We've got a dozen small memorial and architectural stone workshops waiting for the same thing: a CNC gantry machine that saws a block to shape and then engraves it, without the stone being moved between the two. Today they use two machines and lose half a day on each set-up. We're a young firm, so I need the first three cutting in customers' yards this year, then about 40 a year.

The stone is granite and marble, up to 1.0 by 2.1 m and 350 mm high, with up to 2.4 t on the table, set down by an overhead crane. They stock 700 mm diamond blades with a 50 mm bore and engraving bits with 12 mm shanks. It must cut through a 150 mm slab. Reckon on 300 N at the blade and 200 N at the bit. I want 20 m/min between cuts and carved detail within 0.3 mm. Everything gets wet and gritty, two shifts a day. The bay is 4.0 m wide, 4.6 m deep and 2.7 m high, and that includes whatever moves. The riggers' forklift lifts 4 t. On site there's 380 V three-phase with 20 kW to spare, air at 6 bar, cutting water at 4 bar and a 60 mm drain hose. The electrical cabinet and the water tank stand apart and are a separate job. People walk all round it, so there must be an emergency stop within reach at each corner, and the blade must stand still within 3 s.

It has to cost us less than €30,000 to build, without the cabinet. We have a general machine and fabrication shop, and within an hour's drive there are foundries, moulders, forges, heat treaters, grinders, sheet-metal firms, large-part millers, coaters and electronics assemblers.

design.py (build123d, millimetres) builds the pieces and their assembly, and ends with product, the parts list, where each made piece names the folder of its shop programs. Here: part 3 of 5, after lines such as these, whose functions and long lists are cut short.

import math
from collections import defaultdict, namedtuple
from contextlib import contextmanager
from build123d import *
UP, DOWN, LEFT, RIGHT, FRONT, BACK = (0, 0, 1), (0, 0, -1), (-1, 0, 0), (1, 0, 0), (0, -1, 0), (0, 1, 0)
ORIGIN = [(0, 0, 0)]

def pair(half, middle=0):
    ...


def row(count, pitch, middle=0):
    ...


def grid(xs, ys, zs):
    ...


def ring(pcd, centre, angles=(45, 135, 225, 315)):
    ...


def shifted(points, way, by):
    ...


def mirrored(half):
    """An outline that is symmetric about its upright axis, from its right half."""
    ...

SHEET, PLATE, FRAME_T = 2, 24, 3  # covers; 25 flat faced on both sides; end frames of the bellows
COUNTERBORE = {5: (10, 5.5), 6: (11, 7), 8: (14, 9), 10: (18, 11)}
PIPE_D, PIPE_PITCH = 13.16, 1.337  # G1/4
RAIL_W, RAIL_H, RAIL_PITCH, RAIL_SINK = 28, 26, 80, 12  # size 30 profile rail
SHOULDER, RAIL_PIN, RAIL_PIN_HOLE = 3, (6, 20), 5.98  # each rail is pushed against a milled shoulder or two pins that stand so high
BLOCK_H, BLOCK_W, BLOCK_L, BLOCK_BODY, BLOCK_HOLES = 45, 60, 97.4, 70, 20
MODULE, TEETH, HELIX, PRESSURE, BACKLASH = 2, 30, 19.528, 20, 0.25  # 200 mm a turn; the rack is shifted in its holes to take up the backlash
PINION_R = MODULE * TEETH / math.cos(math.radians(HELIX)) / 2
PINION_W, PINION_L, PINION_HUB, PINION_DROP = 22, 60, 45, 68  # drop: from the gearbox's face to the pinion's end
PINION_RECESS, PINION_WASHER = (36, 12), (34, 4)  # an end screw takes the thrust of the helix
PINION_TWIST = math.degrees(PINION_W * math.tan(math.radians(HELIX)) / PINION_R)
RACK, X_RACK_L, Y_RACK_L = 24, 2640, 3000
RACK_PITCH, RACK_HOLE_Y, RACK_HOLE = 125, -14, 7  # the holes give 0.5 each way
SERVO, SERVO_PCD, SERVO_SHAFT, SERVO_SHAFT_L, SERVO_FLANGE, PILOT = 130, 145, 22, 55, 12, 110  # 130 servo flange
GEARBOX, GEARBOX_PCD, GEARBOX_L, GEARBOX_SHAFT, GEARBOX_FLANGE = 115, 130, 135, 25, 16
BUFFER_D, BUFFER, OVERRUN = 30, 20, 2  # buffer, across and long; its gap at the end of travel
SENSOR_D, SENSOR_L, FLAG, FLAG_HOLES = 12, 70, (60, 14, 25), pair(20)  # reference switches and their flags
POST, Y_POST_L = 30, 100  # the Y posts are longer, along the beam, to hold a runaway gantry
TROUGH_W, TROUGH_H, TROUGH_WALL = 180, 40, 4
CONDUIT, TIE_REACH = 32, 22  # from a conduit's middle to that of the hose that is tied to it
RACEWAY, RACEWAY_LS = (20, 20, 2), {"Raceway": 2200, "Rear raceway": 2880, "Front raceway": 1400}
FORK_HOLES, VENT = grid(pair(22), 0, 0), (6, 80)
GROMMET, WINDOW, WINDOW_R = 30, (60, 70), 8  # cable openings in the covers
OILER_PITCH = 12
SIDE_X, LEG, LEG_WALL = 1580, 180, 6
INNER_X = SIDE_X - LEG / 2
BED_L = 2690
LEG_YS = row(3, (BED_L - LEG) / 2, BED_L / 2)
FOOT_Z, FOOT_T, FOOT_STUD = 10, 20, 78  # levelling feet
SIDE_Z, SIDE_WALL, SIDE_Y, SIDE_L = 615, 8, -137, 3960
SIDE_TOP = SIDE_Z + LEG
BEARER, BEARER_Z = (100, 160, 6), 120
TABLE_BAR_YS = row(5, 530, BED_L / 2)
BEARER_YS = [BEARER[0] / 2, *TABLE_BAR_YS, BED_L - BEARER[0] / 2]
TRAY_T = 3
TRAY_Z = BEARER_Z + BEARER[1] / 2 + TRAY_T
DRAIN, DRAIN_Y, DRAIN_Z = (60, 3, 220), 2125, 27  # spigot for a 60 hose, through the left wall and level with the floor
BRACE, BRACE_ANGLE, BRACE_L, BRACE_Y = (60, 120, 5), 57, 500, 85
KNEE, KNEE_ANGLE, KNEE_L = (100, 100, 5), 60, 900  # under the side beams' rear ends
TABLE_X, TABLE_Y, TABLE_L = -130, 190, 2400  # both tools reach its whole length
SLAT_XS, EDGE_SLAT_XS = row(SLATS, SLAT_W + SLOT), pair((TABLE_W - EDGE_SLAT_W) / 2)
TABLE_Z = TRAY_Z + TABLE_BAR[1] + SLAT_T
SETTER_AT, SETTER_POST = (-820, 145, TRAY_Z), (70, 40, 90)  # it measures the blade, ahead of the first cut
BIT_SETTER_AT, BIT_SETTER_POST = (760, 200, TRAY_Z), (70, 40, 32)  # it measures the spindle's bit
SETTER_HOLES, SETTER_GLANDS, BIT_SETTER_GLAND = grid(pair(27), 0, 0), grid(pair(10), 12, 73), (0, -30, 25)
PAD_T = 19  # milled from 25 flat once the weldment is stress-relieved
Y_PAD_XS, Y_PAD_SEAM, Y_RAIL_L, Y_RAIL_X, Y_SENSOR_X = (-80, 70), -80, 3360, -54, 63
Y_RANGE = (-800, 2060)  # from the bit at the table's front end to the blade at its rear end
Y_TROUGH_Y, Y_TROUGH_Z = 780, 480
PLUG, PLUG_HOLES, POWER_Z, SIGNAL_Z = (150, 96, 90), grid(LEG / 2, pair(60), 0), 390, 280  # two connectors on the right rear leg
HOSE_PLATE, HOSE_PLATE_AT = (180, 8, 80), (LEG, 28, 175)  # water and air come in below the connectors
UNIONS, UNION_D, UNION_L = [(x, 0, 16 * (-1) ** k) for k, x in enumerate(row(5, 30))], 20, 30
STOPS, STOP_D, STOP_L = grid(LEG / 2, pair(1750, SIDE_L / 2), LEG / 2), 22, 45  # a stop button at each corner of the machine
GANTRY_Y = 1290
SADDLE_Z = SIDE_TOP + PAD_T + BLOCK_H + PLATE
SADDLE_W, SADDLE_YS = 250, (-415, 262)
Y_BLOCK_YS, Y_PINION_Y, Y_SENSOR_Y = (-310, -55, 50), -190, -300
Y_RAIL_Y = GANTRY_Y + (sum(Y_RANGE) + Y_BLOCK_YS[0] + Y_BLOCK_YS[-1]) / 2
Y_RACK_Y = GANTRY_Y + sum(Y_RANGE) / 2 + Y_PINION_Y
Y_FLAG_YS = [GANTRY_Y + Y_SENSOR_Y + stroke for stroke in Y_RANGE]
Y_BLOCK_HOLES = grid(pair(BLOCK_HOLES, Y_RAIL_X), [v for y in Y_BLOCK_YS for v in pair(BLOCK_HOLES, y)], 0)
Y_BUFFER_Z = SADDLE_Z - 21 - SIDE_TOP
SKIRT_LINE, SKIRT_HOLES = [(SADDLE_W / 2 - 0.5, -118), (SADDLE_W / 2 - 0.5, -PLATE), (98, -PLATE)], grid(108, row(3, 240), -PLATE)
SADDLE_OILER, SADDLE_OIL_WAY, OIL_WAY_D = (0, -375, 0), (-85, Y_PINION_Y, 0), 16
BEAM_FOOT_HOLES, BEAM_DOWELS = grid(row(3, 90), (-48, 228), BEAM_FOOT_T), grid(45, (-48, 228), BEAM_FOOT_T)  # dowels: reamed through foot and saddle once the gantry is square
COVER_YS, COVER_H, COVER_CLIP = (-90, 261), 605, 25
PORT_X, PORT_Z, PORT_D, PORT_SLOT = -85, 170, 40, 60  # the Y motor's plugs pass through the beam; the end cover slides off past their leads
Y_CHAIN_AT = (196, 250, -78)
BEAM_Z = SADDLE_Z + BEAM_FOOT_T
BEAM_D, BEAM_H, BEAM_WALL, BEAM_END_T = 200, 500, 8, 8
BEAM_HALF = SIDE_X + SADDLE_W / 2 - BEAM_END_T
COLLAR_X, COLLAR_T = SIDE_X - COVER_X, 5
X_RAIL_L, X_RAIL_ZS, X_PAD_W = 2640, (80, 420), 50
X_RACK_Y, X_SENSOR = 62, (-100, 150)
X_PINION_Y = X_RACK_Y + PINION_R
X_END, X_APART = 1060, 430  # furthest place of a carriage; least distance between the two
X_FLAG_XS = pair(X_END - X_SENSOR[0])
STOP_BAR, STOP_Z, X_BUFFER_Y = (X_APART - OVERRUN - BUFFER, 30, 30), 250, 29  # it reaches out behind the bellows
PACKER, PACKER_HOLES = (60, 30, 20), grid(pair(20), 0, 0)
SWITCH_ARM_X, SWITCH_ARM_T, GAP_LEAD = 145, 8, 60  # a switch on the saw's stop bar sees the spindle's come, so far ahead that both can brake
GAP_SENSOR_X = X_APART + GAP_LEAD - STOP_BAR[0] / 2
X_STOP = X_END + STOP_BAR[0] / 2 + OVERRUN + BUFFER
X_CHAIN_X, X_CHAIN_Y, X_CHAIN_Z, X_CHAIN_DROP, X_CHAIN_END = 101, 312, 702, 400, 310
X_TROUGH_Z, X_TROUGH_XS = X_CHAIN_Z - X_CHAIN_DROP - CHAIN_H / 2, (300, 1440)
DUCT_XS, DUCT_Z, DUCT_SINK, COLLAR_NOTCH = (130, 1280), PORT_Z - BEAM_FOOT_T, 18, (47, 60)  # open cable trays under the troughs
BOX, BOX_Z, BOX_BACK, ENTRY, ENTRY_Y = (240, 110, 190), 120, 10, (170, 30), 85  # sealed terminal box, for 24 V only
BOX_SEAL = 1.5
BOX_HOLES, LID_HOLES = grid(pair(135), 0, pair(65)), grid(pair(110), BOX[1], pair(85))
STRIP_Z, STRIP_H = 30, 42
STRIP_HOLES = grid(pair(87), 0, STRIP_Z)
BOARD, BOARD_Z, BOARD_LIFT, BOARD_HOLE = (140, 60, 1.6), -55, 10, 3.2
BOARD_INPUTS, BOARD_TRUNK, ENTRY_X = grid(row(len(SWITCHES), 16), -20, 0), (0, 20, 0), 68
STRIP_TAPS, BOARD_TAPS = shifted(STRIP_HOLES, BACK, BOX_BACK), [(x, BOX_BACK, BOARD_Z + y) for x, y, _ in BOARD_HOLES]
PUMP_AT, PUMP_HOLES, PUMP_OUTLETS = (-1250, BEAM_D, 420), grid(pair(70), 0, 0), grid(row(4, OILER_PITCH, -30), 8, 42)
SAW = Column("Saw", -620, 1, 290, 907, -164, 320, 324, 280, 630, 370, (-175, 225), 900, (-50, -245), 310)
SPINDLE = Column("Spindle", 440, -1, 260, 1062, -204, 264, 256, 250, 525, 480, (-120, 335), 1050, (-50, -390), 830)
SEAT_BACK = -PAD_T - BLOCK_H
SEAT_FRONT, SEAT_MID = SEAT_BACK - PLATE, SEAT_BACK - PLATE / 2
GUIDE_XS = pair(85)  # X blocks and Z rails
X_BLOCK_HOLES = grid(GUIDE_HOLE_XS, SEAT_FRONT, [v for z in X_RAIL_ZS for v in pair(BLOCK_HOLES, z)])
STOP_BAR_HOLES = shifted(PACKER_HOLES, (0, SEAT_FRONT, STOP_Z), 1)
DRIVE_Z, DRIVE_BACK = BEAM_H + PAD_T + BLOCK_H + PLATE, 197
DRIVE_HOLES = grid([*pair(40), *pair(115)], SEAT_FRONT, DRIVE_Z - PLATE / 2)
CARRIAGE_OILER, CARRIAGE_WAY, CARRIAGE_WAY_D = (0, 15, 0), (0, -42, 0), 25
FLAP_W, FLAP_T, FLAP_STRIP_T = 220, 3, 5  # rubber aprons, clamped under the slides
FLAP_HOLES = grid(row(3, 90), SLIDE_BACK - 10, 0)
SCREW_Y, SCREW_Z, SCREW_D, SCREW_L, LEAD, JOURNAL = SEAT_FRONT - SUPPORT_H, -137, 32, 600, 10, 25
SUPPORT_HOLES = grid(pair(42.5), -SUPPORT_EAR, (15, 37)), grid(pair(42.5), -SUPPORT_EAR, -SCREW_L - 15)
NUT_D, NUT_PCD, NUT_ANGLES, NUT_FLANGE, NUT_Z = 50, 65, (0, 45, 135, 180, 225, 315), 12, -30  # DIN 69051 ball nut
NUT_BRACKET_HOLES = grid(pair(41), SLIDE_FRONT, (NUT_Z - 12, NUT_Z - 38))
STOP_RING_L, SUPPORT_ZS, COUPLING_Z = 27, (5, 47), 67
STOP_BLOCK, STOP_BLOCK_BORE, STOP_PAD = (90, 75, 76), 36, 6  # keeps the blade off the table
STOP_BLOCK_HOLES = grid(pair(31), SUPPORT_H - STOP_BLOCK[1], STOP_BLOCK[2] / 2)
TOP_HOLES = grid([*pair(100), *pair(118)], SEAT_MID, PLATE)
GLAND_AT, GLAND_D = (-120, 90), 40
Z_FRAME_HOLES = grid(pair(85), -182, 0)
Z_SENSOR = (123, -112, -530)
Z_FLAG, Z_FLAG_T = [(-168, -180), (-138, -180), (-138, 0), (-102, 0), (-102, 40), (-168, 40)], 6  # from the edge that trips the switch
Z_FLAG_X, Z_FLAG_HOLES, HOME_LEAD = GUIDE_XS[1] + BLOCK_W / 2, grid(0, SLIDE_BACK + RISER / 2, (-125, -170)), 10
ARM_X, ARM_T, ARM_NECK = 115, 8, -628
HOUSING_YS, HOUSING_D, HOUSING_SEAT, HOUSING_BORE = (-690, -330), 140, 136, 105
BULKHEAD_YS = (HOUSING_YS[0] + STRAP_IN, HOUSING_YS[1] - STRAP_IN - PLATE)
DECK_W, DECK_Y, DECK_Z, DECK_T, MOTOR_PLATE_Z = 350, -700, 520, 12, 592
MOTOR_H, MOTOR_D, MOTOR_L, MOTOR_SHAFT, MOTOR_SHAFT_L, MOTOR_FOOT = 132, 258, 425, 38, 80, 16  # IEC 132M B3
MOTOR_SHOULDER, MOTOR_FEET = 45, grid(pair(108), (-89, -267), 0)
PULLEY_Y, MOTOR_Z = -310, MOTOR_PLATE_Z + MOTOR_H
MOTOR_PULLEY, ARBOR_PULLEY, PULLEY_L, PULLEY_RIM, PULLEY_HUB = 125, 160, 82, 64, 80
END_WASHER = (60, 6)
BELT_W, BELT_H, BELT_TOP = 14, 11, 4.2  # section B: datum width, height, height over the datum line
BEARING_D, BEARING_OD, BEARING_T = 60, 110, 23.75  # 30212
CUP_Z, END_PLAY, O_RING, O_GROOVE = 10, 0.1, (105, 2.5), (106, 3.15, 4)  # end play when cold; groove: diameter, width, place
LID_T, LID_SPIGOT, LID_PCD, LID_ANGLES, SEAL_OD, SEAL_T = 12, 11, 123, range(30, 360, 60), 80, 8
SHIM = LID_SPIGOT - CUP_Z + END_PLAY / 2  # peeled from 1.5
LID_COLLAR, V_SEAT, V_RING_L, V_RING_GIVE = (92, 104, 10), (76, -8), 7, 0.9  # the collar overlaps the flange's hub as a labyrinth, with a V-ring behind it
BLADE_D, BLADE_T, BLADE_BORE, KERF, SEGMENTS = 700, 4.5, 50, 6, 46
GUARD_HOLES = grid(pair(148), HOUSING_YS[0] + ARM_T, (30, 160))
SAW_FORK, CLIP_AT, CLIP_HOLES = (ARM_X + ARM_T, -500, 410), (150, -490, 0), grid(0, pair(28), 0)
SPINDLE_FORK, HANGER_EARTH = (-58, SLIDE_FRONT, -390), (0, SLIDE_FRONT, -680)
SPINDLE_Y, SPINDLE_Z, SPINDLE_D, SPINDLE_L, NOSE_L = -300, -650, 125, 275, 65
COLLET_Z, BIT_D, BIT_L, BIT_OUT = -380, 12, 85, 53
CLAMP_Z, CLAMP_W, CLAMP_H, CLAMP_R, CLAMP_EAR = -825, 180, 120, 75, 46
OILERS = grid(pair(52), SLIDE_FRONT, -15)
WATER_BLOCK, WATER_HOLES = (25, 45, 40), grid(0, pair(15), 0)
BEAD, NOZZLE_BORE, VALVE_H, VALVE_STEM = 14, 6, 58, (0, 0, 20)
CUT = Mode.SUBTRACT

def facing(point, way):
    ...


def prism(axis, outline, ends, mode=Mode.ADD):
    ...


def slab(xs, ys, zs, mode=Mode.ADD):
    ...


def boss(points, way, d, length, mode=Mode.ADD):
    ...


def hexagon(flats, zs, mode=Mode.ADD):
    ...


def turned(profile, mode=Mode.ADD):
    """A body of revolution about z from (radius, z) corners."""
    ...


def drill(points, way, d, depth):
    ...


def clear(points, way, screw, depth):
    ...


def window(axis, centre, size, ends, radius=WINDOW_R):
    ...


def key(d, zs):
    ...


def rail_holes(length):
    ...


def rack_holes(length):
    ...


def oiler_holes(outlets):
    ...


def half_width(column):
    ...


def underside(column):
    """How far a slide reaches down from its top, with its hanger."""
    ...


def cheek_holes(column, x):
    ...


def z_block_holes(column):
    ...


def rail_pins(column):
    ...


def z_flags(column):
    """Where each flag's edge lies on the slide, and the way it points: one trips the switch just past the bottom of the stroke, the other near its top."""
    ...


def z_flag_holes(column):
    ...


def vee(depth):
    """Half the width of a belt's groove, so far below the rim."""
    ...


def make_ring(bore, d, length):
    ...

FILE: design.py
# ---------------------------------------------------------------- Bought parts: saw and spindle
def make_saw_motor():
    """Its shaft points along +z and its feet face -y; the terminal box is on the side."""
    with BuildPart() as motor:
        turned([(0, -1), (52, -1), (52, -12), (112, -20), (122, -36), (122, -52), (112, -52), (112, -322), (0, -322)])
        with BuildSketch(Plane.XY.offset(-56)):
            with PolarLocations(MOTOR_D / 2 - 11, 31, -50, 280, endpoint=True):
                Rectangle(22, 4)
        extrude(amount=-245)  # cooling fins
        boss([(0, 0, -305)], DOWN, MOTOR_D - 4, 22)  # rear shield
        for side in (-1, 1):
            slab((side * 65, side * 125), (-MOTOR_H, MOTOR_FOOT - MOTOR_H), (-71, -285))
            slab((side * 65, side * 84), (-MOTOR_H, -70), (-71, -285))
            slab((side * 71, side * 119), (4 - MOTOR_H, MOTOR_FOOT - MOTOR_H - 4), (-279, -285), CUT)  # cored end of the foot
        drill([(x, -MOTOR_H, y) for x, y, _ in MOTOR_FEET], BACK, 12, MOTOR_FOOT)
        slab((100, 178), pair(60), (-60, -180))  # terminal box
        slab((178, 188), pair(63), (-57, -183))
        boss([(0, 105, -185)], BACK, 26, 32)
        drill(ORIGIN, DOWN, MOTOR_SHOULDER + 0.2, MOTOR_L)
        drill([(0, 0, -90)], DOWN, 136, 170)
    return motor.part


def make_lifting_eye():
    with BuildPart() as eye:
        boss([(0, 137, -185)], BACK, 24, 6)
        with Locations((0, 160, -185)):
            Torus(17, 5)
    return eye.part


def make_saw_motor_cowl():
    with BuildPart() as cowl:
        boss([(0, 0, -MOTOR_L)], UP, MOTOR_D, MOTOR_L - 307)
        fillet(cowl.edges().sort_by(Axis.Z)[0], 22)
        offset(amount=-2, openings=cowl.faces().sort_by(Axis.Z)[-1])
        with BuildSketch(Plane.XY.offset(-MOTOR_L).rotated((0, 0, 45))):
            with Locations(*[(x, y) for x in row(14, 15) for y in row(14, 15) if 28 < math.hypot(x, y) < 97]):
                Rectangle(10, 10)
        extrude(amount=3, mode=CUT)  # air grille
        turned([(104, 1 - MOTOR_L), (106, -MOTOR_L - 3), (110, -MOTOR_L - 3), (113, 2 - MOTOR_L)])  # bead round the grille
        turned([(0, -MOTOR_L), (0, -MOTOR_L - 3), (18, -MOTOR_L - 3), (21, -MOTOR_L)])
    return cowl.part


def make_saw_motor_rotor():
    with BuildPart() as rotor:
        boss(ORIGIN, UP, MOTOR_SHAFT, MOTOR_SHAFT_L)
        boss(ORIGIN, DOWN, MOTOR_SHOULDER, MOTOR_L - 25)
        boss([(0, 0, -90.1)], DOWN, 135, 169.8)
        with Locations((0, 0, 55 - MOTOR_L)):
            with PolarLocations(58, 7):
                Box(84, 3, 44)  # fan
        key(MOTOR_SHAFT, (5, MOTOR_SHAFT_L - 5))
        drill([(0, 0, MOTOR_SHAFT_L)], DOWN, 12, 28)
    return rotor.part


def make_belt():
    r1, r2 = ARBOR_PULLEY / 2, MOTOR_PULLEY / 2
    a = math.asin((r1 - r2) / MOTOR_Z)
    low, high = (r1 * math.sin(a), r1 * math.cos(a)), (MOTOR_Z + r2 * math.sin(a), r2 * math.cos(a))
    with BuildPart() as belt:
        with BuildLine() as pitch_line:
            Line(low, high)
            ThreePointArc(high, (MOTOR_Z + r2, 0), (high[0], -high[1]))
            Line((high[0], -high[1]), (low[0], -low[1]))
            ThreePointArc((low[0], -low[1]), (-r1, 0), low)
        with BuildSketch(Plane(origin=(*low, 0), x_dir=(math.sin(a), math.cos(a), 0), z_dir=(math.cos(a), -math.sin(a), 0))):
            Polygon((BELT_TOP, -vee(0)), (BELT_TOP, vee(0)), (BELT_TOP - BELT_H, vee(BELT_H)), (BELT_TOP - BELT_H, -vee(BELT_H)), align=None)
        sweep(path=pitch_line.wire())
    return belt.part


TAPER_ROLLER_BEARING_BORE = 60  # bore
TAPER_ROLLER_BEARING_OD = 110  # outside diameter
TAPER_ROLLER_BEARING_T = 23.75  # width in all, back to back
TAPER_ROLLER_BEARING_B = 22  # width of the inner ring
TAPER_ROLLER_BEARING_CW = 19  # width of the outer ring
TAPER_ROLLER_BEARING_RI = 2  # inner ring: corner radius at the back, smallest
TAPER_ROLLER_BEARING_RO = 1.5  # outer ring: corner radius at the back, smallest
TAPER_ROLLER_BEARING_ROLLER = 11.8  # roller diameter, middle
TAPER_ROLLER_BEARING_N = 19  # rollers
TAPER_ROLLER_BEARING_ANGLE = 14.931  # outer raceway from the axis
TAPER_ROLLER_BEARING_LEAN = 13.126  # roller axis from the shaft's axis
TAPER_ROLLER_BEARING_APEX = -170.172  # height where the cones meet
TAPER_ROLLER_BEARING_S = 187.151  # from there to the roller's middle


def make_taper_roller_bearing_outer_ring():
    slope = math.tan(math.radians(TAPER_ROLLER_BEARING_ANGLE))
    with BuildPart() as ring:
        Cylinder(TAPER_ROLLER_BEARING_OD / 2, TAPER_ROLLER_BEARING_CW, align=(Align.CENTER, Align.CENTER, Align.MIN))
        fillet(ring.edges().filter_by(GeomType.CIRCLE).sort_by(Axis.Z)[0], TAPER_ROLLER_BEARING_RO)
        Cone(0.04 - TAPER_ROLLER_BEARING_APEX * slope, 0.04 + (TAPER_ROLLER_BEARING_CW - TAPER_ROLLER_BEARING_APEX) * slope, TAPER_ROLLER_BEARING_CW, align=(Align.CENTER, Align.CENTER, Align.MIN), mode=Mode.SUBTRACT)
    return ring.part


def make_taper_roller_bearing_inner_ring():
    half = math.radians(TAPER_ROLLER_BEARING_ANGLE - TAPER_ROLLER_BEARING_LEAN)  # the roller's own taper
    slope = math.tan(math.radians(TAPER_ROLLER_BEARING_LEAN) - half)
    long = 0.68 * TAPER_ROLLER_BEARING_B
    low, high = TAPER_ROLLER_BEARING_T - 0.87 * TAPER_ROLLER_BEARING_B, TAPER_ROLLER_BEARING_T - 0.19 * TAPER_ROLLER_BEARING_B  # the raceway lies between two ribs
    r_low, r_high = (low - TAPER_ROLLER_BEARING_APEX) * slope + 0.05, (high - TAPER_ROLLER_BEARING_APEX) * slope + 0.05
    cage = (TAPER_ROLLER_BEARING_BORE + TAPER_ROLLER_BEARING_OD) / 4 + 0.2 * TAPER_ROLLER_BEARING_ROLLER
    flare = 0.41 * TAPER_ROLLER_BEARING_B * math.tan(math.radians(TAPER_ROLLER_BEARING_LEAN))
    with BuildPart() as ring:
        with Locations((0, 0, (low + high) / 2)):
            Cone(cage - flare, cage + flare, 0.82 * TAPER_ROLLER_BEARING_B)
            Cone(cage - flare - 0.12 * TAPER_ROLLER_BEARING_ROLLER, cage + flare - 0.12 * TAPER_ROLLER_BEARING_ROLLER, 0.82 * TAPER_ROLLER_BEARING_B, mode=Mode.SUBTRACT)
        with Locations(*[Rot(0, 0, 360 * k / TAPER_ROLLER_BEARING_N) * Pos(0, 0, TAPER_ROLLER_BEARING_APEX) * Rot(0, TAPER_ROLLER_BEARING_LEAN, 0) * Pos(0, 0, TAPER_ROLLER_BEARING_S) for k in range(TAPER_ROLLER_BEARING_N)]):
            Cone((TAPER_ROLLER_BEARING_S - long / 2) * math.tan(half), (TAPER_ROLLER_BEARING_S + long / 2) * math.tan(half), long)
        with BuildSketch(Plane.XZ):
            Polygon((TAPER_ROLLER_BEARING_BORE / 2, TAPER_ROLLER_BEARING_T - TAPER_ROLLER_BEARING_B), (r_low + 0.12 * TAPER_ROLLER_BEARING_ROLLER, TAPER_ROLLER_BEARING_T - TAPER_ROLLER_BEARING_B), (r_low + 0.12 * TAPER_ROLLER_BEARING_ROLLER, low), (r_low, low), (r_high, high),
                    (r_high + 0.35 * TAPER_ROLLER_BEARING_ROLLER, high), (r_high + 0.35 * TAPER_ROLLER_BEARING_ROLLER, TAPER_ROLLER_BEARING_T), (TAPER_ROLLER_BEARING_BORE / 2, TAPER_ROLLER_BEARING_T), align=None)
        revolve(axis=Axis.Z)
        fillet(ring.edges().filter_by(GeomType.CIRCLE).group_by(Axis.Z)[-1].sort_by(SortBy.RADIUS)[0], TAPER_ROLLER_BEARING_RI)
    return ring.part


def make_shaft_seal():
    with BuildPart() as seal:
        turned([(BEARING_D / 2, 0), (SEAL_OD / 2 + 0.1, 0), (SEAL_OD / 2 + 0.1, SEAL_T), (38, SEAL_T), (38, 2), (34, 2), (33, 7), (BEARING_D / 2, 6), (BEARING_D / 2, 5), (32, 2), (BEARING_D / 2, 0.6)])
    return seal.part


def make_v_ring():
    """It is stretched on to the shaft, and its lip is pressed back by the face at z = 0."""
    r = BEARING_D / 2 - V_RING_GIVE
    with BuildPart() as v_ring:
        turned([(r, -V_RING_L), (r + 5, -V_RING_L), (r + 5, -3), (r + 2, -3), (r + 6, 0), (r + 6, V_RING_GIVE), (r + 5, V_RING_GIVE), (r, -2.5)])
    return v_ring.part

def make_grease_fitting(length):
    with BuildPart() as fitting:
        hexagon(7, (0, 4))
        turned([(0, -5.5), (3, -5.5), (3, 4), (2.2, length - 4), (3.2, length - 2), (2, length), (0, length)])
    return fitting.part


def make_o_ring():
    with BuildPart() as o_ring:
        Torus(sum(O_RING) / 2, O_RING[1] / 2)
    return o_ring.part


def make_lid_shim():
    with BuildPart() as shim:
        add(make_ring(BEARING_OD + 1, HOUSING_SEAT - 1, SHIM))
        clear(ring(LID_PCD, (0, 0, 0), LID_ANGLES), UP, 6, SHIM)
    return shim.part


def make_blade():
    with BuildPart() as blade:
        boss(ORIGIN, UP, BLADE_D - 20, BLADE_T)
        turned([(r, BLADE_T / 2 + z * KERF / 2) for r, z in ((BLADE_D / 2 - 15, -1), (BLADE_D / 2, -1), (BLADE_D / 2, 1), (BLADE_D / 2 - 15, 1))])  # diamond segments
        with BuildSketch():
            with PolarLocations(BLADE_D / 2, SEGMENTS):
                SlotOverall(44, 9)
            Circle(BLADE_BORE / 2)
            with Locations((-117, -37)):
                Circle(6)  # hole for a drive pin
        extrude(amount=KERF, both=True, mode=CUT)
    return blade.part


def make_spindle():
    with BuildPart() as case:
        turned([(0, 0), (SPINDLE_D / 2 - 4, 0), (SPINDLE_D / 2, -4), (SPINDLE_D / 2, 12 - SPINDLE_L), (40, -SPINDLE_L), (35, -SPINDLE_L - NOSE_L), (17.6, -SPINDLE_L - NOSE_L),
                (17.6, -230), (31, -230), (31, -60), (17.6, -60), (17.6, -25), (0, -25)])
        boss(ORIGIN, UP, 40, 45)  # four-pin plug
        boss(grid(pair(46), 0, 0), UP, 12, 25)  # cooling water
    return case.part


def make_spindle_rotor():
    with BuildPart() as rotor:
        turned([(0, -30), (17.5, -30), (17.5, -60.1), (30.5, -60.1), (30.5, -229.9), (17.5, -229.9), (17.5, COLLET_Z + 24), (16, COLLET_Z + 24), (16, COLLET_Z + 6),
                (12.5, COLLET_Z + 6), (9, COLLET_Z + 31), (9, COLLET_Z + 45), (0, COLLET_Z + 45)])  # ER25 taper, M32 x 1.5
    return rotor.part


def make_collet():
    with BuildPart() as collet:
        turned([(BIT_D / 2, 0), (18, 0), (21, 3), (21, 20), (16, 20), (16, 5), (12.5, 5), (12.5, 6), (9, 31), (BIT_D / 2, 31)])
        with PolarLocations(21, 6):
            Box(5, 5, 20, mode=CUT)
    return collet.part


def make_bit():
    with BuildPart() as bit:
        turned([(0, 0), (1, 0), (BIT_D / 2, 22), (BIT_D / 2, BIT_L), (0, BIT_L)])
    return bit.part


def make_valve():
    with BuildPart() as valve:
        hexagon(20, (0, 38))
        boss(ORIGIN, DOWN, PIPE_D, 10)
        boss(ORIGIN, UP, 14, VALVE_H)
        hexagon(17, (VALVE_H - 14, VALVE_H))  # union nut
        boss([VALVE_STEM], RIGHT, 10, 26)
        drill([(0, 0, VALVE_H)], DOWN, 6, VALVE_H + 10)
    return valve.part


def make_valve_handle():
    with BuildPart() as handle:
        with BuildSketch(Plane.YZ.offset(19)):
            with Locations((0, -8)):
                SlotOverall(72, 16, rotation=90)
        extrude(amount=10)
        drill([VALVE_STEM], RIGHT, 10.1, 26)
    return handle.part


def make_hose_fork():
    with BuildPart() as fork:
        slab(pair(16), pair(18), (0, 20))
        slab(pair(28), pair(7), (0, 4))
        clear(FORK_HOLES, UP, 5, 4)
    return fork.part


def nozzle_path(size):
    with BuildLine(Plane.XZ, mode=Mode.PRIVATE) as path:
        FilletPolyline((0, -6), (0, -size.drop - size.radius), (size.span, -size.drop - size.radius), (size.span, size.rise - size.drop), radius=size.radius - 1)
    return path.wire()


def make_nozzle(size):
    path = nozzle_path(size)
    count = round(path.length / BEAD)
    with BuildPart() as hose:
        hexagon(16, (-8, 0))
        boss(ORIGIN, UP, PIPE_D, 10)
        with Locations(*[facing(path @ ((k + 0.5) / count), path % ((k + 0.5) / count)) for k in range(count)]):
            Cone(8, 5, path.length / count + 3)
        with BuildSketch(Plane.XY.offset(-6)):
            Circle(NOZZLE_BORE / 2)
        sweep(path=path, mode=CUT)
        drill([(0, 0, -6), path @ 1], UP, NOZZLE_BORE, 16)
    return hose.part


def make_nozzle_tip():
    with BuildPart() as tip:
        turned([(NOZZLE_BORE / 2, 0), (8, 0), (8, 10), (4, 30), (NOZZLE_BORE / 2, 30)])
    return tip.part


# ---------------------------------------------------------------- Bought parts: electrics and oil
def make_gland():
    with BuildPart() as gland:
        hexagon(46, (0, 8))
        boss([(0, 0, -12)], UP, GLAND_D, 37)
        drill([(0, 0, -12)], UP, 33, 37)
    return gland.part


def make_conduit_clip():
    r = CONDUIT / 2
    with BuildPart() as clip:
        slab(pair(10), pair(36), (0, SHEET))
        for size, mode in ((r + SHEET, Mode.ADD), (r, CUT)):
            boss([(-10, 0, r)], RIGHT, 2 * size, 20, mode)
            slab(pair(10), pair(size), (0, r), mode)
        split(bisect_by=Plane.XY)
        clear(CLIP_HOLES, UP, 6, SHEET)
    return clip.part


def make_raceway_grommet():
    w, _, wall = RACEWAY
    with BuildPart() as grommet:
        for size, radius, length in ((w, 2 * wall, 4), (w - 2 * wall + 0.6, wall, -12)):
            with BuildSketch():
                RectangleRounded(size, size, radius)
                Circle(3.5, mode=CUT)
            extrude(amount=length)
    return grommet.part


def make_entry_plate():
    top = BOX[2] / 2
    with BuildPart() as plate:
        for lip, z in ((4, top - 6), (0, top - 3), (4, top)):
            with BuildSketch(Plane(origin=(0, ENTRY_Y, z))):
                RectangleRounded(ENTRY[0] + lip, ENTRY[1] + lip, WINDOW_R + lip / 2)
            extrude(amount=3)
        for xs, d in (([x for x, _, _ in BOARD_INPUTS], 4), (-ENTRY_X, 6), (ENTRY_X, 10)):
            drill(grid(xs, ENTRY_Y, top + 3), DOWN, d, 9)
    return plate.part


def make_oiler(outlets):
    half = outlets * OILER_PITCH / 2
    with BuildPart() as oiler:
        slab(pair(half + OILER_PITCH), (-4, 0), pair(7))
        slab(pair(half), (-12, 0), pair(7))
        boss(grid(row(outlets, OILER_PITCH), -6, 0), DOWN, 8, 20)
        clear(oiler_holes(outlets), FRONT, 4, 4)
    return oiler.part


def make_oil_pump():
    with BuildPart() as pump:
        slab(pair(82), (0, 4), pair(15))
        slab(pair(58), (0, 62), (-90, 30))
        boss([(25, 32, 30)], UP, 40, 25)
        boss(PUMP_OUTLETS, DOWN, 10, 12)
        clear(PUMP_HOLES, BACK, 6, 4)
    return pump.part


def make_tool_setter():
    with BuildPart() as setter:
        slab(pair(SETTER_POST[0] / 2), pair(18), (0, 8))
        boss(grid(pair(10), 0, 0), UP, 8, 85)
        slab(pair(20), pair(18), (85, 118))
        boss([(0, 0, 118)], UP, 20, 6)
        boss(SETTER_GLANDS, UP, 11, 12)
        clear(SETTER_HOLES, UP, 5, 8)
    return setter.part


def make_bit_setter():
    with BuildPart() as setter:
        slab(pair(BIT_SETTER_POST[0] / 2), pair(19), (0, 8))
        turned([(0, 0), (18, 0), (18, 48), (10, 48), (10, 55), (0, 55)])
        boss([BIT_SETTER_GLAND], BACK, 11, 14)
        clear(SETTER_HOLES, UP, 5, 8)
    return setter.part


def make_terminal_box():
    w, d, h = BOX
    with BuildPart() as box:
        slab(pair(w / 2), (0, d), pair(h / 2))
        slab(pair(w / 2 - 3), (BOX_BACK, d), pair(h / 2 - 3), CUT)
        boss(LID_HOLES, FRONT, 18, d)
        drill(LID_HOLES, FRONT, 5, 12)
        window("z", (0, ENTRY_Y), ENTRY, pair(5, h / 2))
        for x, _, z in BOX_HOLES:
            slab(pair(16, x), (0, BOX_BACK), pair(10, z))  # lugs, outside the sealed room
        clear(BOX_HOLES, BACK, 6, BOX_BACK)
        drill(STRIP_TAPS, FRONT, 5, BOX_BACK - 2)
        drill(BOARD_TAPS, FRONT, 3, BOX_BACK - 2)
    return box.part


def make_terminal_box_lid(t=3):
    with BuildPart() as lid:
        slab(pair(BOX[0] / 2), (BOX[1], BOX[1] + t), pair(BOX[2] / 2))
        clear(LID_HOLES, BACK, 5, t)
    return lid.part


def make_lid_gasket():
    with BuildPart() as gasket:
        add(make_terminal_box_lid(BOX_SEAL))
        window("y", (0, 0), (BOX[0] - 16, BOX[2] - 16), pair(5, BOX[1]), 30)
    return gasket.part


def make_din_rail():
    """Top-hat rail 35 x 7.5, EN 60715."""
    section = mirrored([(13.5, 0), (13.5, 6.5), (17.5, 6.5), (17.5, 7.5), (12.5, 7.5), (12.5, 1)])
    with BuildPart() as rail:
        prism("x", [(y, STRIP_Z + z) for z, y in section], pair(95))
        clear(STRIP_HOLES, BACK, 5, 1)
    return rail.part


def make_terminal_strip():
    foot = mirrored([(18.5, 17), (18.5, 5), (17.6, 5), (17, 6.5), (17.5, 6.5), (17.5, 15), (16, 15), (16, 7.5)])
    with BuildPart() as strip:
        prism("x", [(y, STRIP_Z + z) for z, y in foot], pair(75))
        with Locations(*grid(row(24, 6.2), (STRIP_H + 17) / 2, STRIP_Z)):
            Box(5.8, STRIP_H - 17, 50)
    return strip.part


def make_grommet(hole, bore, t):
    lip, rim = t / 2 + 2.2, hole / 2 + min(hole / 8, 3.5)
    with BuildPart() as grommet:
        turned([(r, z) for z, r in mirrored([(lip, bore / 2), (lip, hole / 2 - 0.5), (t / 2 + 0.6, rim), (t / 2, rim), (t / 2, hole / 2)])])
    return grommet.part


def make_edging(size, t=SHEET):
    with BuildPart() as edging:
        with BuildSketch():
            RectangleRounded(size[0] + 6, size[1] + 6, WINDOW_R + 3)
            RectangleRounded(size[0] - 3, size[1] - 3, WINDOW_R - 1.5, mode=CUT)
        extrude(amount=t / 2 + 1.5, both=True)
        with BuildSketch():
            Rectangle(size[0] + 8, size[1] + 8)
            RectangleRounded(*size, WINDOW_R, mode=CUT)
        extrude(amount=t / 2, both=True, mode=CUT)
    return edging.part


def make_earth_lug():
    with BuildPart() as lug:
        boss(ORIGIN, UP, 11, 2)
        slab((0, 13), pair(4), (0, 2))
        boss([(11.5, 0, 3.6)], RIGHT, 6.8, 9)
        drill(ORIGIN, UP, 6.4, 2)
    return lug.part


def make_connector():
    """A case on the leg's outer face, with a lug to each side."""
    (x, y, _), (depth, width, height) = PLUG_HOLES[1], PLUG
    with BuildPart() as case:
        slab((x, x + depth), pair(width / 2), pair(height / 2))
        fillet(case.edges().filter_by(Axis.X), 6)
        slab((x, x + 4), pair(y + 10), pair(12))
        clear(PLUG_HOLES, RIGHT, 6, 4)
    return case.part


def make_hose_union():
    with BuildPart() as union:
        hexagon(24, (0, 8))
        turned([(5, -UNION_L), (8, -UNION_L), (8, -12), (UNION_D / 2, -12), (UNION_D / 2, UNION_L), (5, UNION_L)])
        drill(ORIGIN, UP, 10, 8)
    return union.part


def make_stop_station():
    with BuildPart() as station:
        boss(ORIGIN, UP, 60, 3)
        boss(ORIGIN, DOWN, STOP_D, STOP_L)
    return station.part


def make_stop_button():
    with BuildPart() as button:
        turned([(0, 3), (14, 3), (14, 14), (20, 16), (20, 24), (14, 29), (0, 30)])
    return button.part


# ---------------------------------------------------------------- Order of assembly: where each copy goes, on which body, and from which side
PLACES, BODIES, JOINS, ORDER = defaultdict(list), defaultdict(list), [], []
JOINTS, COUPLES, DRIVES, SLINGS, FLOWS = [], [], [], [], []
HALF_TURN, FLIP = Rot(0, 0, 180), Rot(180, 0, 0)


def at(point, z=UP, x=RIGHT):
    return Plane(origin=point, x_dir=x, z_dir=z).location


def point_of(frame, point=(0, 0, 0)):
    return [round(v, 3) for v in (frame * Pos(*point)).position]


def way_of(frame, way):
    return [round(v, 6) for v in (frame * Pos(*way)).position - frame.position]


def copies(name, body, *places):
    first = len(PLACES[name]) + 1
    names = [f"{name}-{first + k}" for k in range(len(places))]
    PLACES[name] += places
    BODIES[body] += names
    return names


def put(names, way=UP, travel=150, **words):
    ORDER.append({"put": names, **(words or {"from": list(way), "travel": travel})})
    return names


def fit(name, body, place, way=UP, travel=150, **joins):
    """Puts one copy in its place; weld=[...], press=[...] and so on name what it is joined to."""
    copy, = put(copies(name, body, place), way, travel)
    JOINS.extend([copy, other, how] for how, others in joins.items() for other in others)
    return copy


def fasten(name, body, frame, points, way, sunk=0, travel=2):
    """Screws that are driven along a way at these points of a frame. Those in the drives and on both heads are set with medium thread locker."""
    out = tuple(-v for v in way)
    return put(copies(name, body, *[frame * facing(p, out) for p in shifted(points, way, sunk)]), way_of(frame, out), int(name.rpartition("x")[2]) + max(sunk, 0) + travel)


@contextmanager
def group(name, way=UP, travel=150, **words):
    """What is fitted inside is built on the bench, then put in as one."""
    first = len(ORDER)
    yield
    ORDER[first:] = [{"group": name, "steps": ORDER[first:]}]
    put([f"@{name}"], way, travel, **words)


def joint(kind, name, on, frame, axis, limits=None, moves=None, **words):
    JOINTS.append({"name": name, "type": kind, "on": on, "moves": moves or name, "at": point_of(frame), "axis": list(axis), **({"range": list(limits)} if limits else {}), **words})


BED = Location()
SIDES = {"left": Pos(-SIDE_X, 0, 0), "right": Pos(SIDE_X, 0, 0)}
PEDESTALS = {name: side * Pos(0, GANTRY_Y, SADDLE_Z) for name, side in SIDES.items()}
BEAM = Pos(0, GANTRY_Y, BEAM_Z)
CARRIAGE = {c: BEAM * Pos(c.x, 0, 0) for c in (SAW, SPINDLE)}
TOP = {c: frame * Pos(0, 0, c.top) for c, frame in CARRIAGE.items()}
SLIDE = {c: frame * Pos(0, 0, -c.drop) for c, frame in TOP.items()}
HEAD = SLIDE[SAW] * Pos(0, 0, -SAW.slide_l)
X_RACK = BEAM * Pos(0, X_RACK_Y, BEAM_H + PAD_T)
X_CHAIN = {c: frame * at((-c.side * X_CHAIN_X, X_CHAIN_Y, X_CHAIN_Z), x=(-c.side, 0, 0)) for c, frame in CARRIAGE.items()}
Y_CHAIN = PEDESTALS["right"] * at(Y_CHAIN_AT, x=FRONT)
TERMINALS = BEAM * Pos(0, BEAM_D, BOX_Z)
BOARD_AT = TERMINALS * at((0, BOX_BACK + BOARD_LIFT, BOARD_Z), BACK, LEFT)
PLUG_LEG = SIDES["right"] * Pos(0, LEG_YS[2], 0)
SIDE_BEAMS = {"left": SIDES["left"] * Pos(0, SIDE_Y + SIDE_L, SIDE_Z) * HALF_TURN, "right": SIDES["right"] * Pos(0, SIDE_Y, SIDE_Z)}
SETTER, BIT_SETTER = Pos(*SETTER_AT) * Pos(0, 0, SETTER_POST[2]), Pos(*BIT_SETTER_AT) * Pos(0, 0, BIT_SETTER_POST[2]) * Rot(0, 0, -90)
RACEWAYS = ((at((SETTER_AT[0], 1430, TRAY_Z + RACEWAY[0] / 2), x=BACK), "Raceway"), (Pos(-40, BIT_SETTER_AT[1], TRAY_Z + RACEWAY[0] / 2), "Front raceway"),
            (Pos(0, BED_L + RACEWAY[0] / 2, TRAY_Z + 40), "Rear raceway"), (Pos(340, BED_L + RACEWAY[0] / 2, TRAY_Z + 80), "Raceway"))
FORK = {SAW: HEAD * at(SAW_FORK, RIGHT, DOWN), SPINDLE: SLIDE[SPINDLE] * at(SPINDLE_FORK, FRONT)}
CLAMP = SLIDE[SPINDLE] * Pos(0, SPINDLE_Y, CLAMP_Z)
PAD_Z = SIDE_TOP + PAD_T
SINK5, SINK6, SINK8, SINK10 = (depth for _, depth in COUNTERBORE.values())


def bodies_of(column):
    return f"{column.name.lower()} carriage", f"{column.name.lower()} slide"


def build_bed():
    feet = [side * Pos(0, y, 0) for side in SIDES.values() for y in LEG_YS]
    legs, rails = [], []
    for k, foot in enumerate(feet):
        plate = fit("Foot plate", "bed", foot * Pos(0, 0, FOOT_Z))
        legs.append(fit("Leg" if k < 5 else "Plug leg", "bed", foot * Pos(0, 0, FOOT_Z + FOOT_T) * (HALF_TURN if k < 3 else BED), weld=[plate]))
    for k in (0, 1, 3, 4):
        inward = (LEG - BEARER[0]) / 2 * (1 if k < 3 else -1)
        rails.append(fit("Lower rail", "bed", feet[k] * Pos(inward, LEG / 2, BEARER_Z), travel=700, weld=legs[k:k + 2]))
    ends = [legs[0::3], rails[0::2], rails[0::2], legs[1::3], rails[1::2], rails[1::2], legs[2::3]]
    bearers = [fit("Bearer" if k else "Front bearer", "bed", Pos(0, y, BEARER_Z), travel=700, weld=ends[k]) for k, y in enumerate(BEARER_YS)]
    floors = [fit("Floor", "bed", Pos(0, 0, TRAY_Z), travel=500, weld=bearers[:4] + legs[0::3])]  # every seam of the tray is welded tight
    floors.append(fit("Floor", "bed", Pos(0, BED_L / 2, TRAY_Z), travel=500, weld=bearers[3:] + floors + legs[2::3]))
    for k, end in enumerate((Pos(0, 0, TRAY_Z), Pos(0, BED_L, TRAY_Z) * HALF_TURN)):
        fit("Sill", "bed", end, travel=500, weld=[floors[k], *legs[2 * k::3]])
        for turn, leg in zip((HALF_TURN, BED), legs[2 * k::3][::1 - 2 * k]):
            heel = Pos(INNER_X - BRACE_L * math.cos(math.radians(BRACE_ANGLE)), 0, 0) * Rot(0, -BRACE_ANGLE, 0)
            fit("Brace", "bed", end * Pos(0, BRACE_Y, 0) * turn * heel, travel=500, weld=[floors[k], leg])
    for y in TABLE_BAR_YS:
        fit("Table bar", "bed", Pos(TABLE_X, y, TRAY_Z), weld=[floors[y > BED_L / 2]])
    fit("Setter post", "bed", Pos(*SETTER_AT), weld=floors[:1])
    fit("Bit setter post", "bed", BIT_SETTER * Pos(0, 0, -BIT_SETTER_POST[2]), weld=floors[:1])
    posts, lean = [], Vector(UP).rotate(Axis.X, -KNEE_ANGLE)
    for k, (name, side) in enumerate(SIDES.items()):
        inward = (1 - 2 * k, 0, 0)
        beam = fit("Side beam", "bed", SIDE_BEAMS[name], weld=legs[3 * k:3 * k + 3])
        fit("Knee", "bed", side * at((0, BED_L, SIDE_Z - KNEE_L * lean.Z), lean.cross(Vector(RIGHT)), lean), BACK, 1200, weld=[beam, legs[3 * k + 2]])
        fit("Splash wall" if k else "Drain wall", "bed", side * Pos(inward[0] * (LEG + TRAY_T) / 2, BED_L / 2, TRAY_Z), travel=700, weld=[beam, *floors, *legs[3 * k:3 * k + 3]])
        pad = fit("Y pad", "bed", side * Pos(0, Y_RAIL_Y, PAD_Z), weld=[beam])
        fit("Rear Y pad", "bed", side * Pos(0, Y_RAIL_Y, PAD_Z), weld=[beam, pad])
        for end, stroke, way in zip(SADDLE_YS, Y_RANGE, (BACK, FRONT)):
            posts.append(side * at((0, GANTRY_Y + end + stroke - way[1] * (FRAME_T + OVERRUN + BUFFER + POST / 2), SIDE_TOP), x=way))
            fit("Y stop post", "bed", posts[-1], weld=[beam])
    fit("Y trough", "bed", at((SIDE_X + (LEG + TROUGH_W) / 2, Y_TROUGH_Y, Y_TROUGH_Z), x=BACK), RIGHT, weld=legs[4:])
    fit("Drain", "bed", facing((-INNER_X, DRAIN_Y, TRAY_Z + DRAIN_Z), RIGHT), LEFT, weld=["Drain wall-1", floors[1]])
    fit("Hose plate", "bed", PLUG_LEG * Pos(*HOSE_PLATE_AT), RIGHT, weld=legs[5:])
    tubes = [fit(name, "bed", frame, way, weld=on) for (frame, name), on, way in zip(RACEWAYS, (floors, floors[:1], ["Sill-2"], ["Sill-2"]), (UP, UP, BACK, BACK))]
    for (frame, name), tube in zip(RACEWAYS, tubes):
        for end in (LEFT, RIGHT):
            fit("Raceway grommet", "bed", frame * at((end[0] * RACEWAY_LS[name] / 2, 0, 0), end, UP), way_of(frame, end), 14, press=[tube])
    put(copies("Levelling foot", "bed", *feet), DOWN, 100)
    for foot in feet:
        put(copies("Nut M20", "bed", foot * Pos(0, 0, FOOT_Z + FOOT_T)), path=[[0, 0, 63], [math.copysign(LEG, foot.position.X), 0, 0]])
    for post in posts:
        fit("Buffer", "bed", post * facing((POST / 2, 0, Y_BUFFER_Z), RIGHT), way_of(post, RIGHT), 30)
    for name, xs in (("Slat", SLAT_XS), ("Edge slat", EDGE_SLAT_XS)):
        put(copies(name, "bed", *[Pos(TABLE_X + x, TABLE_Y, TABLE_Z) for x in xs]))
        fasten("Stainless cap screw M8x16", "bed", Pos(TABLE_X, 0, TABLE_Z), grid(xs, TABLE_BAR_YS, 0), DOWN, SINK8)
    for name, setter in (("Tool setter", SETTER), ("Bit setter", BIT_SETTER)):
        fit(name, "bed", setter)
        fasten("Button screw M5x16", "bed", setter, SETTER_HOLES, DOWN, -8)


def build_rail(axis, on, carries, frame, length, stations):
    """A rail with its blocks, which are slid along to reach the screws under them."""
    blocks = [copy for body, s in zip(carries, stations) for copy in copies(f"{axis} block", body, frame * Pos(s, 0, 0))]
    put(copies(f"{axis} rail", on, frame) + blocks, way_of(frame, UP), 60)
    holes = rail_holes(length)
    for slid in (0, 130, 260, 320):
        if free := [x for x in holes if all(abs(x - s - slid) > BLOCK_L / 2 + 8 for s in stations)]:
            fasten("Cap screw M8x25", on, frame, grid(free, 0, RAIL_H), DOWN, RAIL_SINK, 25)
            holes = [x for x in holes if x not in free]
            if slid:
                ORDER[-1]["aside"] = dict.fromkeys(blocks, way_of(frame, (slid, 0, 0)))


def build_sensor(body, tip, face):
    fit("Proximity switch", body, tip, way_of(tip, UP), SENSOR_L)
    fit("Sensor nut", body, face, way_of(tip, UP), SENSOR_L)


def build_flag(body, frame):
    fit("Flag", body, frame)
    fasten("Cap screw M5x30", body, frame, grid(FLAG_HOLES, 0, FLAG[2]), DOWN, SINK5)


def build_oiler(name, body, frame, outlets):
    fit(name, body, frame, way_of(frame, FRONT), 60)
    fasten("Cap screw M4x12", body, frame, oiler_holes(outlets), BACK, -4)


def build_end_screw(washer, thickness, screw, body, frame):
    """Holds a hub against its shaft's shoulder."""
    fit(washer, body, frame, way_of(frame, UP), 40)
    fit(f"Lock washer {screw.split()[-1].partition('x')[0]}", body, frame * Pos(0, 0, thickness), way_of(frame, UP), 40)
    fasten(screw, body, frame, [(0, 0, thickness + 2)], DOWN, travel=20)


def build_rack_drive(name, axis, body, face, rack, rack_copy, sockets=180):
    """Gearbox, pinion and servo on the upper face of a plate; gives the motor's case and rotor."""
    pinion_body, rotor_body = f"{name} pinion", f"{name} rotor"
    along = (rack.inverse() * face).position.X
    pinion = rack * Pos(along, PINION_R, (RACK - PINION_W) / 2) * Rot(0, 0, (-90 - PINION_TWIST / 2 - math.degrees(along / PINION_R)) % (360 / TEETH))
    output, = copies("Gearbox output", pinion_body, pinion * Pos(0, 0, PINION_DROP))
    sun, = copies("Gearbox input", rotor_body, face)
    put([*copies("Gearbox", body, face), output, sun])
    fasten("Cap screw M8x30", body, face, ring(GEARBOX_PCD, (0, 0, -PLATE)), UP, SINK8)
    wheel = fit("Pinion", pinion_body, pinion, DOWN, 60)
    build_end_screw("Pinion washer", PINION_WASHER[1], "Button screw M10x20", pinion_body, pinion * Pos(0, 0, PINION_RECESS[1]) * FLIP)
    back = face * Pos(0, 0, GEARBOX_L)
    motor = put(copies("Servo", body, back * Rot(0, 0, sockets)) + copies("Servo rotor", rotor_body, back))
    fasten("Cap screw M8x25", body, back, ring(SERVO_PCD, (0, 0, SERVO_FLANGE)), DOWN)
    JOINS.append([sun, motor[1], "clamp"])
    joint("hinge", pinion_body, body, face, UP)
    joint("hinge", rotor_body, body, back, UP)
    COUPLES.append({"follows": pinion_body, "drive": axis, "ratio": -math.degrees(1 / PINION_R), "between": [wheel, rack_copy]})
    COUPLES.append({"follows": rotor_body, "drive": pinion_body, "ratio": 10, "between": [sun, output], "unit": True})
    return motor


def build_gantry():
    joint("slide", "Y", "bed", PEDESTALS["right"] * Pos(Y_RAIL_X, 0, -PLATE - BLOCK_H / 2), BACK, Y_RANGE, "gantry")
    for name, side in SIDES.items():
        pedestal, rack = PEDESTALS[name], side * at((PINION_R, Y_RACK_Y, PAD_Z), x=BACK)
        build_rail("Y", "bed", ["gantry"] * 3, side * at((Y_RAIL_X, Y_RAIL_Y, PAD_Z), x=BACK), Y_RAIL_L, [GANTRY_Y + y - Y_RAIL_Y for y in Y_BLOCK_YS])
        rack_copy = fit("Y rack", "bed", rack)
        fasten("Cap screw M6x30", "bed", rack, rack_holes(Y_RACK_L), DOWN, SINK6)
        for y in Y_FLAG_YS:
            build_flag("bed", side * at((Y_SENSOR_X, y, PAD_Z), x=BACK))
        with group(f"{name} saddle", path=[[-5.5, 0, 0], [0, 0, 200]]):
            fit("Saddle", "gantry", pedestal)
            build_oiler("Saddle distributor", "gantry", pedestal * at(SADDLE_OILER, FRONT, LEFT), 4)
            motor = build_rack_drive(f"Y {name}", "Y", "gantry", pedestal * Pos(0, Y_PINION_Y, 0), rack, rack_copy)
        fasten("Cap screw M8x25", "gantry", pedestal, Y_BLOCK_HOLES, DOWN, SINK8)
        build_sensor("gantry", side * Pos(Y_SENSOR_X, GANTRY_Y + Y_SENSOR_Y, PAD_Z + FLAG[2] + 2), pedestal * Pos(Y_SENSOR_X, Y_SENSOR_Y, 0))
        for turn in (BED, HALF_TURN):
            skirt = pedestal * Pos(0, sum(SADDLE_YS) / 2, 0) * turn
            fit("Saddle skirt", "gantry", skirt, way_of(skirt, RIGHT), 40)
            fasten("Button screw M5x12", "gantry", skirt, SKIRT_HOLES, UP, -SHEET)
    DRIVES.append({"joint": "Y", "by": motor, "rated": 3200, "peak": 8200, "speed": 417})
    with group("beam", UP, 400):  # stress-relieved; then its feet and pads are milled
        beam = fit("Beam", "gantry", BEAM)
        for side, pedestal in zip((-1, 1), PEDESTALS.values()):
            fit("Beam foot", "gantry", pedestal, DOWN, weld=[beam])
            fit("Beam end", "gantry", BEAM * Pos(side * (BEAM_HALF + BEAM_END_T / 2), 0, 0), (side, 0, 0), weld=[beam])
            fit("Collar", "gantry", BEAM * Pos(side * (COLLAR_X + COLLAR_T / 2), 0, 0), UP, 600, weld=[beam])
            fit("Duct", "gantry", BEAM * Pos(min(side * x for x in DUCT_XS), BEAM_D + TROUGH_W / 2, DUCT_Z - DUCT_SINK), BACK, weld=[beam])
            fit("X trough", "gantry", BEAM * Pos(min(side * x for x in X_TROUGH_XS), BEAM_D + TROUGH_W / 2, X_TROUGH_Z), BACK, weld=[beam])
            fit("X stop post", "gantry", BEAM * at((side * (X_STOP + POST / 2), 0, STOP_Z), FRONT, (-side, 0, 0)), FRONT, weld=[beam])
        for z in X_RAIL_ZS:
            fit("X rail pad", "gantry", BEAM * at((0, -PAD_T, z), FRONT), FRONT, weld=[beam])
        fit("X rack pad", "gantry", X_RACK * Pos(0, RACK_HOLE_Y, 0), weld=[beam])
        fit("Ledge", "gantry", BEAM * Pos(0, COVER_YS[0], 0), DOWN, weld=[beam])
    for side, pedestal in zip((-1, 1), PEDESTALS.values()):
        fasten("Hexagon bolt M12x40", "gantry", pedestal, BEAM_FOOT_HOLES, DOWN)
        for p in BEAM_DOWELS:
            fit("Dowel", "gantry", pedestal * Pos(*p) * FLIP, UP, 50, press=[f"Saddle-{1 + (side > 0)}"])
        fit("Buffer", "gantry", BEAM * facing((side * X_STOP, -X_BUFFER_Y, STOP_Z), (-side, 0, 0)), (-side, 0, 0), 30)
        for y, way in ((BEAM_WALL / 2, FRONT), (BEAM_D - BEAM_WALL / 2, BACK)):
            build_grommet("Port grommet", "gantry", BEAM * facing((side * (SIDE_X + PORT_X), y, DUCT_Z), way), beam)
    for z in X_RAIL_ZS:
        build_rail("X", "gantry", [bodies_of(c)[0] for c in CARRIAGE for _ in GUIDE_XS], BEAM * at((0, -PAD_T, z), FRONT), X_RAIL_L, [c.x + x for c in CARRIAGE for x in GUIDE_XS])
    for x in X_FLAG_XS:
        build_flag("gantry", BEAM * Pos(x, X_SENSOR[1], BEAM_H))
    fit("Rack", "gantry", X_RACK)
    fasten("Cap screw M6x30", "gantry", X_RACK, rack_holes(X_RACK_L), DOWN, SINK6)


def build_carriage(c, axis):
    body, frame = bodies_of(c)[0], CARRIAGE[c]
    deck, bar = frame * Pos(0, 0, DRIVE_Z), frame * Pos(0, -X_BUFFER_Y, STOP_Z)
    parked = {"X2": X_END - SPINDLE.x} if c is SAW else {"X1": -X_END - SAW.x}  # a head has its whole range with the other at its end; the controller keeps them apart
    joint("slide", axis, "gantry", frame * Pos(0, -PAD_T - BLOCK_H / 2, X_RAIL_ZS[1]), RIGHT, sorted(c.side * x - c.x for x in (-X_END, X_END - X_APART)), body, after=parked)
    with group(f"{c.name} seat", FRONT):
        fit(f"{c.name} seat", body, frame)
        fit("Packer", body, frame * at((0, SEAT_BACK, STOP_Z), BACK), BACK)
        fit("Stop bar", body, bar, BACK)
        fasten("Cap screw M8x50", body, frame, STOP_BAR_HOLES, BACK, SINK8)
        if c is SAW:
            fit("Buffer", body, bar * facing((STOP_BAR[0] / 2, 0, 0), RIGHT), RIGHT, 30)
            packer = bar * Pos(SWITCH_ARM_X, 0, STOP_BAR[2] / 2)
            fit("Packer", body, packer)
            fit("Switch arm", body, packer * Pos(0, 0, PACKER[2]))
            fasten("Cap screw M8x50", body, packer, PACKER_HOLES, DOWN, -PACKER[2] - SWITCH_ARM_T)
            build_sensor(body, *[bar * Pos(GAP_SENSOR_X, 0, STOP_BAR[2] / 2 + z) for z in (2, PACKER[2] + SWITCH_ARM_T)])
    fasten("Cap screw M8x25", body, frame, X_BLOCK_HOLES, BACK, SINK8)
    with group(f"{axis} drive", path=[[0, 10, 0], [0, 0, 200]]):
        fit(f"{c.name} drive plate", body, deck)
        build_oiler("Carriage distributor", body, deck * at(CARRIAGE_OILER, BACK), 5)
        motor = build_rack_drive(axis, axis, body, deck * Pos(0, X_PINION_Y, 0), X_RACK, "Rack-1", 90 * c.side)
    fit("Mesh shim", body, deck * Pos(0, SEAT_BACK, 0))
    fasten("Cap screw M8x30", body, frame, DRIVE_HOLES, BACK, SINK8)
    sensor = Pos(c.side * X_SENSOR[0], X_SENSOR[1], 0)
    build_sensor(body, frame * sensor * Pos(0, 0, BEAM_H + FLAG[2] + 2), deck * sensor)
    DRIVES.append({"joint": axis, "by": motor, "rated": 1600, "peak": 4100, "speed": 417})

def build_column(c, axis):
    (body, slider), spinner, frame, top, head = bodies_of(c), f"{axis} screw", CARRIAGE[c], TOP[c], SLIDE[c]
    screw, nut, face = top * Pos(0, SCREW_Y, SCREW_Z), head * Pos(0, SCREW_Y, NUT_Z), top * Pos(0, SCREW_Y, PLATE)
    foot = screw * Pos(0, 0, -SCREW_L)
    for p in shifted(rail_pins(c), FRONT, SHOULDER):
        fit("Rail pin", body, frame * facing(p, BACK), FRONT, 30, press=[f"{c.name} seat-1"])
    for x in GUIDE_XS:
        build_rail(axis, body, [slider] * 2, top * at((x, SEAT_FRONT, -c.rail / 2), FRONT, UP), c.rail, [c.rail / 2 - c.drop + z for z in c.blocks])
    with group(f"{axis} screw", FRONT):
        spindle, ball_nut = put(copies("Ball screw", spinner, screw) + copies("Ball nut", slider, nut))
        fit("Nut bracket", slider, nut, DOWN, SCREW_L)
        fasten("Cap screw M8x25", slider, nut, ring(NUT_PCD, (0, 0, NUT_FLANGE), NUT_ANGLES), DOWN)
        with group(f"{axis} fixed support"):
            fixed, _ = put(copies("Fixed support", body, screw) + copies("Fixed support rings", spinner, screw))
            fit("Stop ring", body, screw * Pos(0, 0, SUPPORT_ZS[0] - STOP_RING_L), DOWN, glue=[fixed])
        fit("Screw lock nut", spinner, screw * Pos(0, 0, SUPPORT_ZS[1] + 2))
        if c is SAW:
            with group("stop block", DOWN):
                block = fit("Stop block", body, foot)
                fit("Stop pad", body, foot * Pos(0, 0, STOP_BLOCK[2]), glue=[block])
        with group(f"{axis} floating support", DOWN):
            floating, _ = put(copies("Floating support", body, screw) + copies("Floating support ring", spinner, foot * FLIP))
            if c is SPINDLE:
                fit("Stop ring", body, foot, glue=[floating])
        fit("Circlip", spinner, screw * Pos(0, 0, -SCREW_L - 15) * FLIP, DOWN, 30, snap=[spindle])
    fasten("Cap screw M10x80", body, screw, SUPPORT_HOLES[0] + SUPPORT_HOLES[1], BACK, SINK10)
    if c is SAW:
        fasten("Cap screw M10x80", body, foot, STOP_BLOCK_HOLES, BACK, SINK10)
    coupling = fit("Coupling", spinner, screw * Pos(0, 0, COUPLING_Z), clamp=[spindle])
    for side, name in ((-1, "left"), (1, "right")):
        fit(f"{c.name} {name} cheek", body, frame * Pos(side * half_width(c), 0, 0), (side, 0, 0))
        fasten("Cap screw M6x20", body, frame, cheek_holes(c, side * half_width(c)), (-side, 0, 0), SINK6)
    build_sensor(body, top * facing(Z_SENSOR, RIGHT), top * facing((half_width(c), *Z_SENSOR[1:]), RIGHT))
    fit(f"{c.name} top plate", body, top)
    fasten("Cap screw M8x30", body, top, TOP_HOLES, DOWN, SINK8)
    fit(f"{c.name} Z frame", body, top * Pos(0, 0, -FRAME_T), FRONT)
    fasten("Button screw M5x12", body, top, Z_FRAME_HOLES, UP, -FRAME_T)
    motor = put(copies("Brake servo", body, face) + copies("Brake servo rotor", spinner, face))
    fasten("Cap screw M8x30", body, face, ring(SERVO_PCD, (0, 0, SERVO_FLANGE)), DOWN)
    with group(f"{c.name} slide", FRONT):
        plate = fit(f"{c.name} slide", slider, head)
        ribs = [fit(f"{c.name} {side} rib", slider, head, BACK, weld=[plate]) for side in SIDES]
        if c is SAW:
            build_saw_bracket(plate)
        else:
            fit("Hanger", slider, head, FRONT, weld=[plate, *ribs])
        for edge, way in z_flags(c):
            fit("Z flag", slider, head * at((Z_FLAG_X + Z_FLAG_T / 2, 0, edge), (0, 0, way), (way, 0, 0)), RIGHT)
        fasten("Button screw M5x16", slider, head, z_flag_holes(c), LEFT, -Z_FLAG_T)
    fasten("Cap screw M8x65", slider, head, z_block_holes(c), BACK, SINK8)
    fasten("Cap screw M8x30", slider, head, NUT_BRACKET_HOLES, BACK, SINK8)
    fit(f"{c.name} Z frame", slider, head, FRONT)
    fasten("Button screw M5x12", slider, head, Z_FRAME_HOLES, DOWN, -FRAME_T)
    under = head * Pos(0, 0, -underside(c))
    fit(f"{c.name} rail apron", slider, under, DOWN)
    fit("Apron strip", slider, under, DOWN)
    fasten("Button screw M5x16", slider, under, FLAP_HOLES, UP, -FLAP_T - FLAP_STRIP_T)
    for p in OILERS:
        build_oiler("Oil distributor", slider, head * Pos(*p), 3)
    JOINS.append([coupling, motor[1], "clamp"])
    joint("slide", axis, body, nut, UP, c.range, slider)
    joint("hinge", spinner, body, screw, UP)
    COUPLES.append({"follows": spinner, "drive": axis, "ratio": -360 / LEAD, "between": [spindle, ball_nut], "unit": True})
    DRIVES.append({"joint": axis, "by": motor, "rated": 4600, "peak": 12000, "speed": 100 if c is SAW else 133, "brake": True})


def build_saw_bracket(plate):
    """Welded and stress-relieved; then the ribs are faced, and both half seats are bored square to them."""
    arms = [fit("Saw arm", "saw slide", HEAD * Pos(x, 0, 0), FRONT, weld=[plate]) for x in pair(ARM_X + ARM_T / 2)]
    for y in BULKHEAD_YS:
        fit("Bulkhead", "saw slide", HEAD * Pos(0, y, 0), DOWN, 250, weld=arms)
    for arm, (x, _, _) in zip(arms, GUARD_HOLES[::2]):
        fit("Guard lug", "saw slide", HEAD * Pos(x, HOUSING_YS[0], 0), FRONT, weld=[arm])
    fit("Deck", "saw slide", HEAD * Pos(0, 0, DECK_Z), weld=[plate, *arms])


def build_tap(body, frame, nozzle, size, heading, swing=90):
    """Water block with its valve above and its jointed nozzle below."""
    depth, _, height = WATER_BLOCK
    inlet, outlet = frame * Pos(depth / 2, 0, height / 2), frame * Pos(depth / 2, 0, -height / 2) * Rot(0, 0, heading)
    fit("Water block", body, frame, way_of(frame, RIGHT))
    fasten("Stainless cap screw M5x35", body, frame, WATER_HOLES, LEFT, -depth)
    lever = f"valve {len(FLOWS) + 1}"
    valve = put(copies("Valve", body, inlet) + copies("Valve handle", lever, inlet), UP, 60)
    joint("hinge", lever, body, inlet * Pos(*VALVE_STEM), way_of(inlet, RIGHT), sorted((0, swing)), holds_by=valve)
    tip = outlet * Pos(size.span, 0, size.rise - size.drop + 1.5)
    put(copies(nozzle, body, outlet) + copies(f"{nozzle} tip", body, tip), DOWN, 250)
    FLOWS.append({"of": "water", "bar": 4, "in": point_of(inlet, (0, 0, VALVE_H - 3)), "out": point_of(tip, (0, 0, 27)), "bore": NOZZLE_BORE - 1})


def build_fork(c):
    fit("Saw hose fork" if c is SAW else "Hose fork", bodies_of(c)[1], FORK[c], way_of(FORK[c], UP))
    fasten("Button screw M5x12", bodies_of(c)[1], FORK[c], FORK_HOLES, DOWN, -4, 60)


def build_earth(body, frame):
    for name, z in (("Earth lug", 0), ("Toothed washer", 2), ("Earth screw", 2.7)):
        fit(name, body, frame * Pos(0, 0, z), way_of(frame, UP), 20)


def build_pulley(name, body, frame, recess=0):
    wheel = fit(name, body, frame, BACK)
    build_end_screw("End washer", END_WASHER[1], "Hexagon bolt M12x30", body, frame * Pos(0, 0, PULLEY_L - recess))
    return wheel
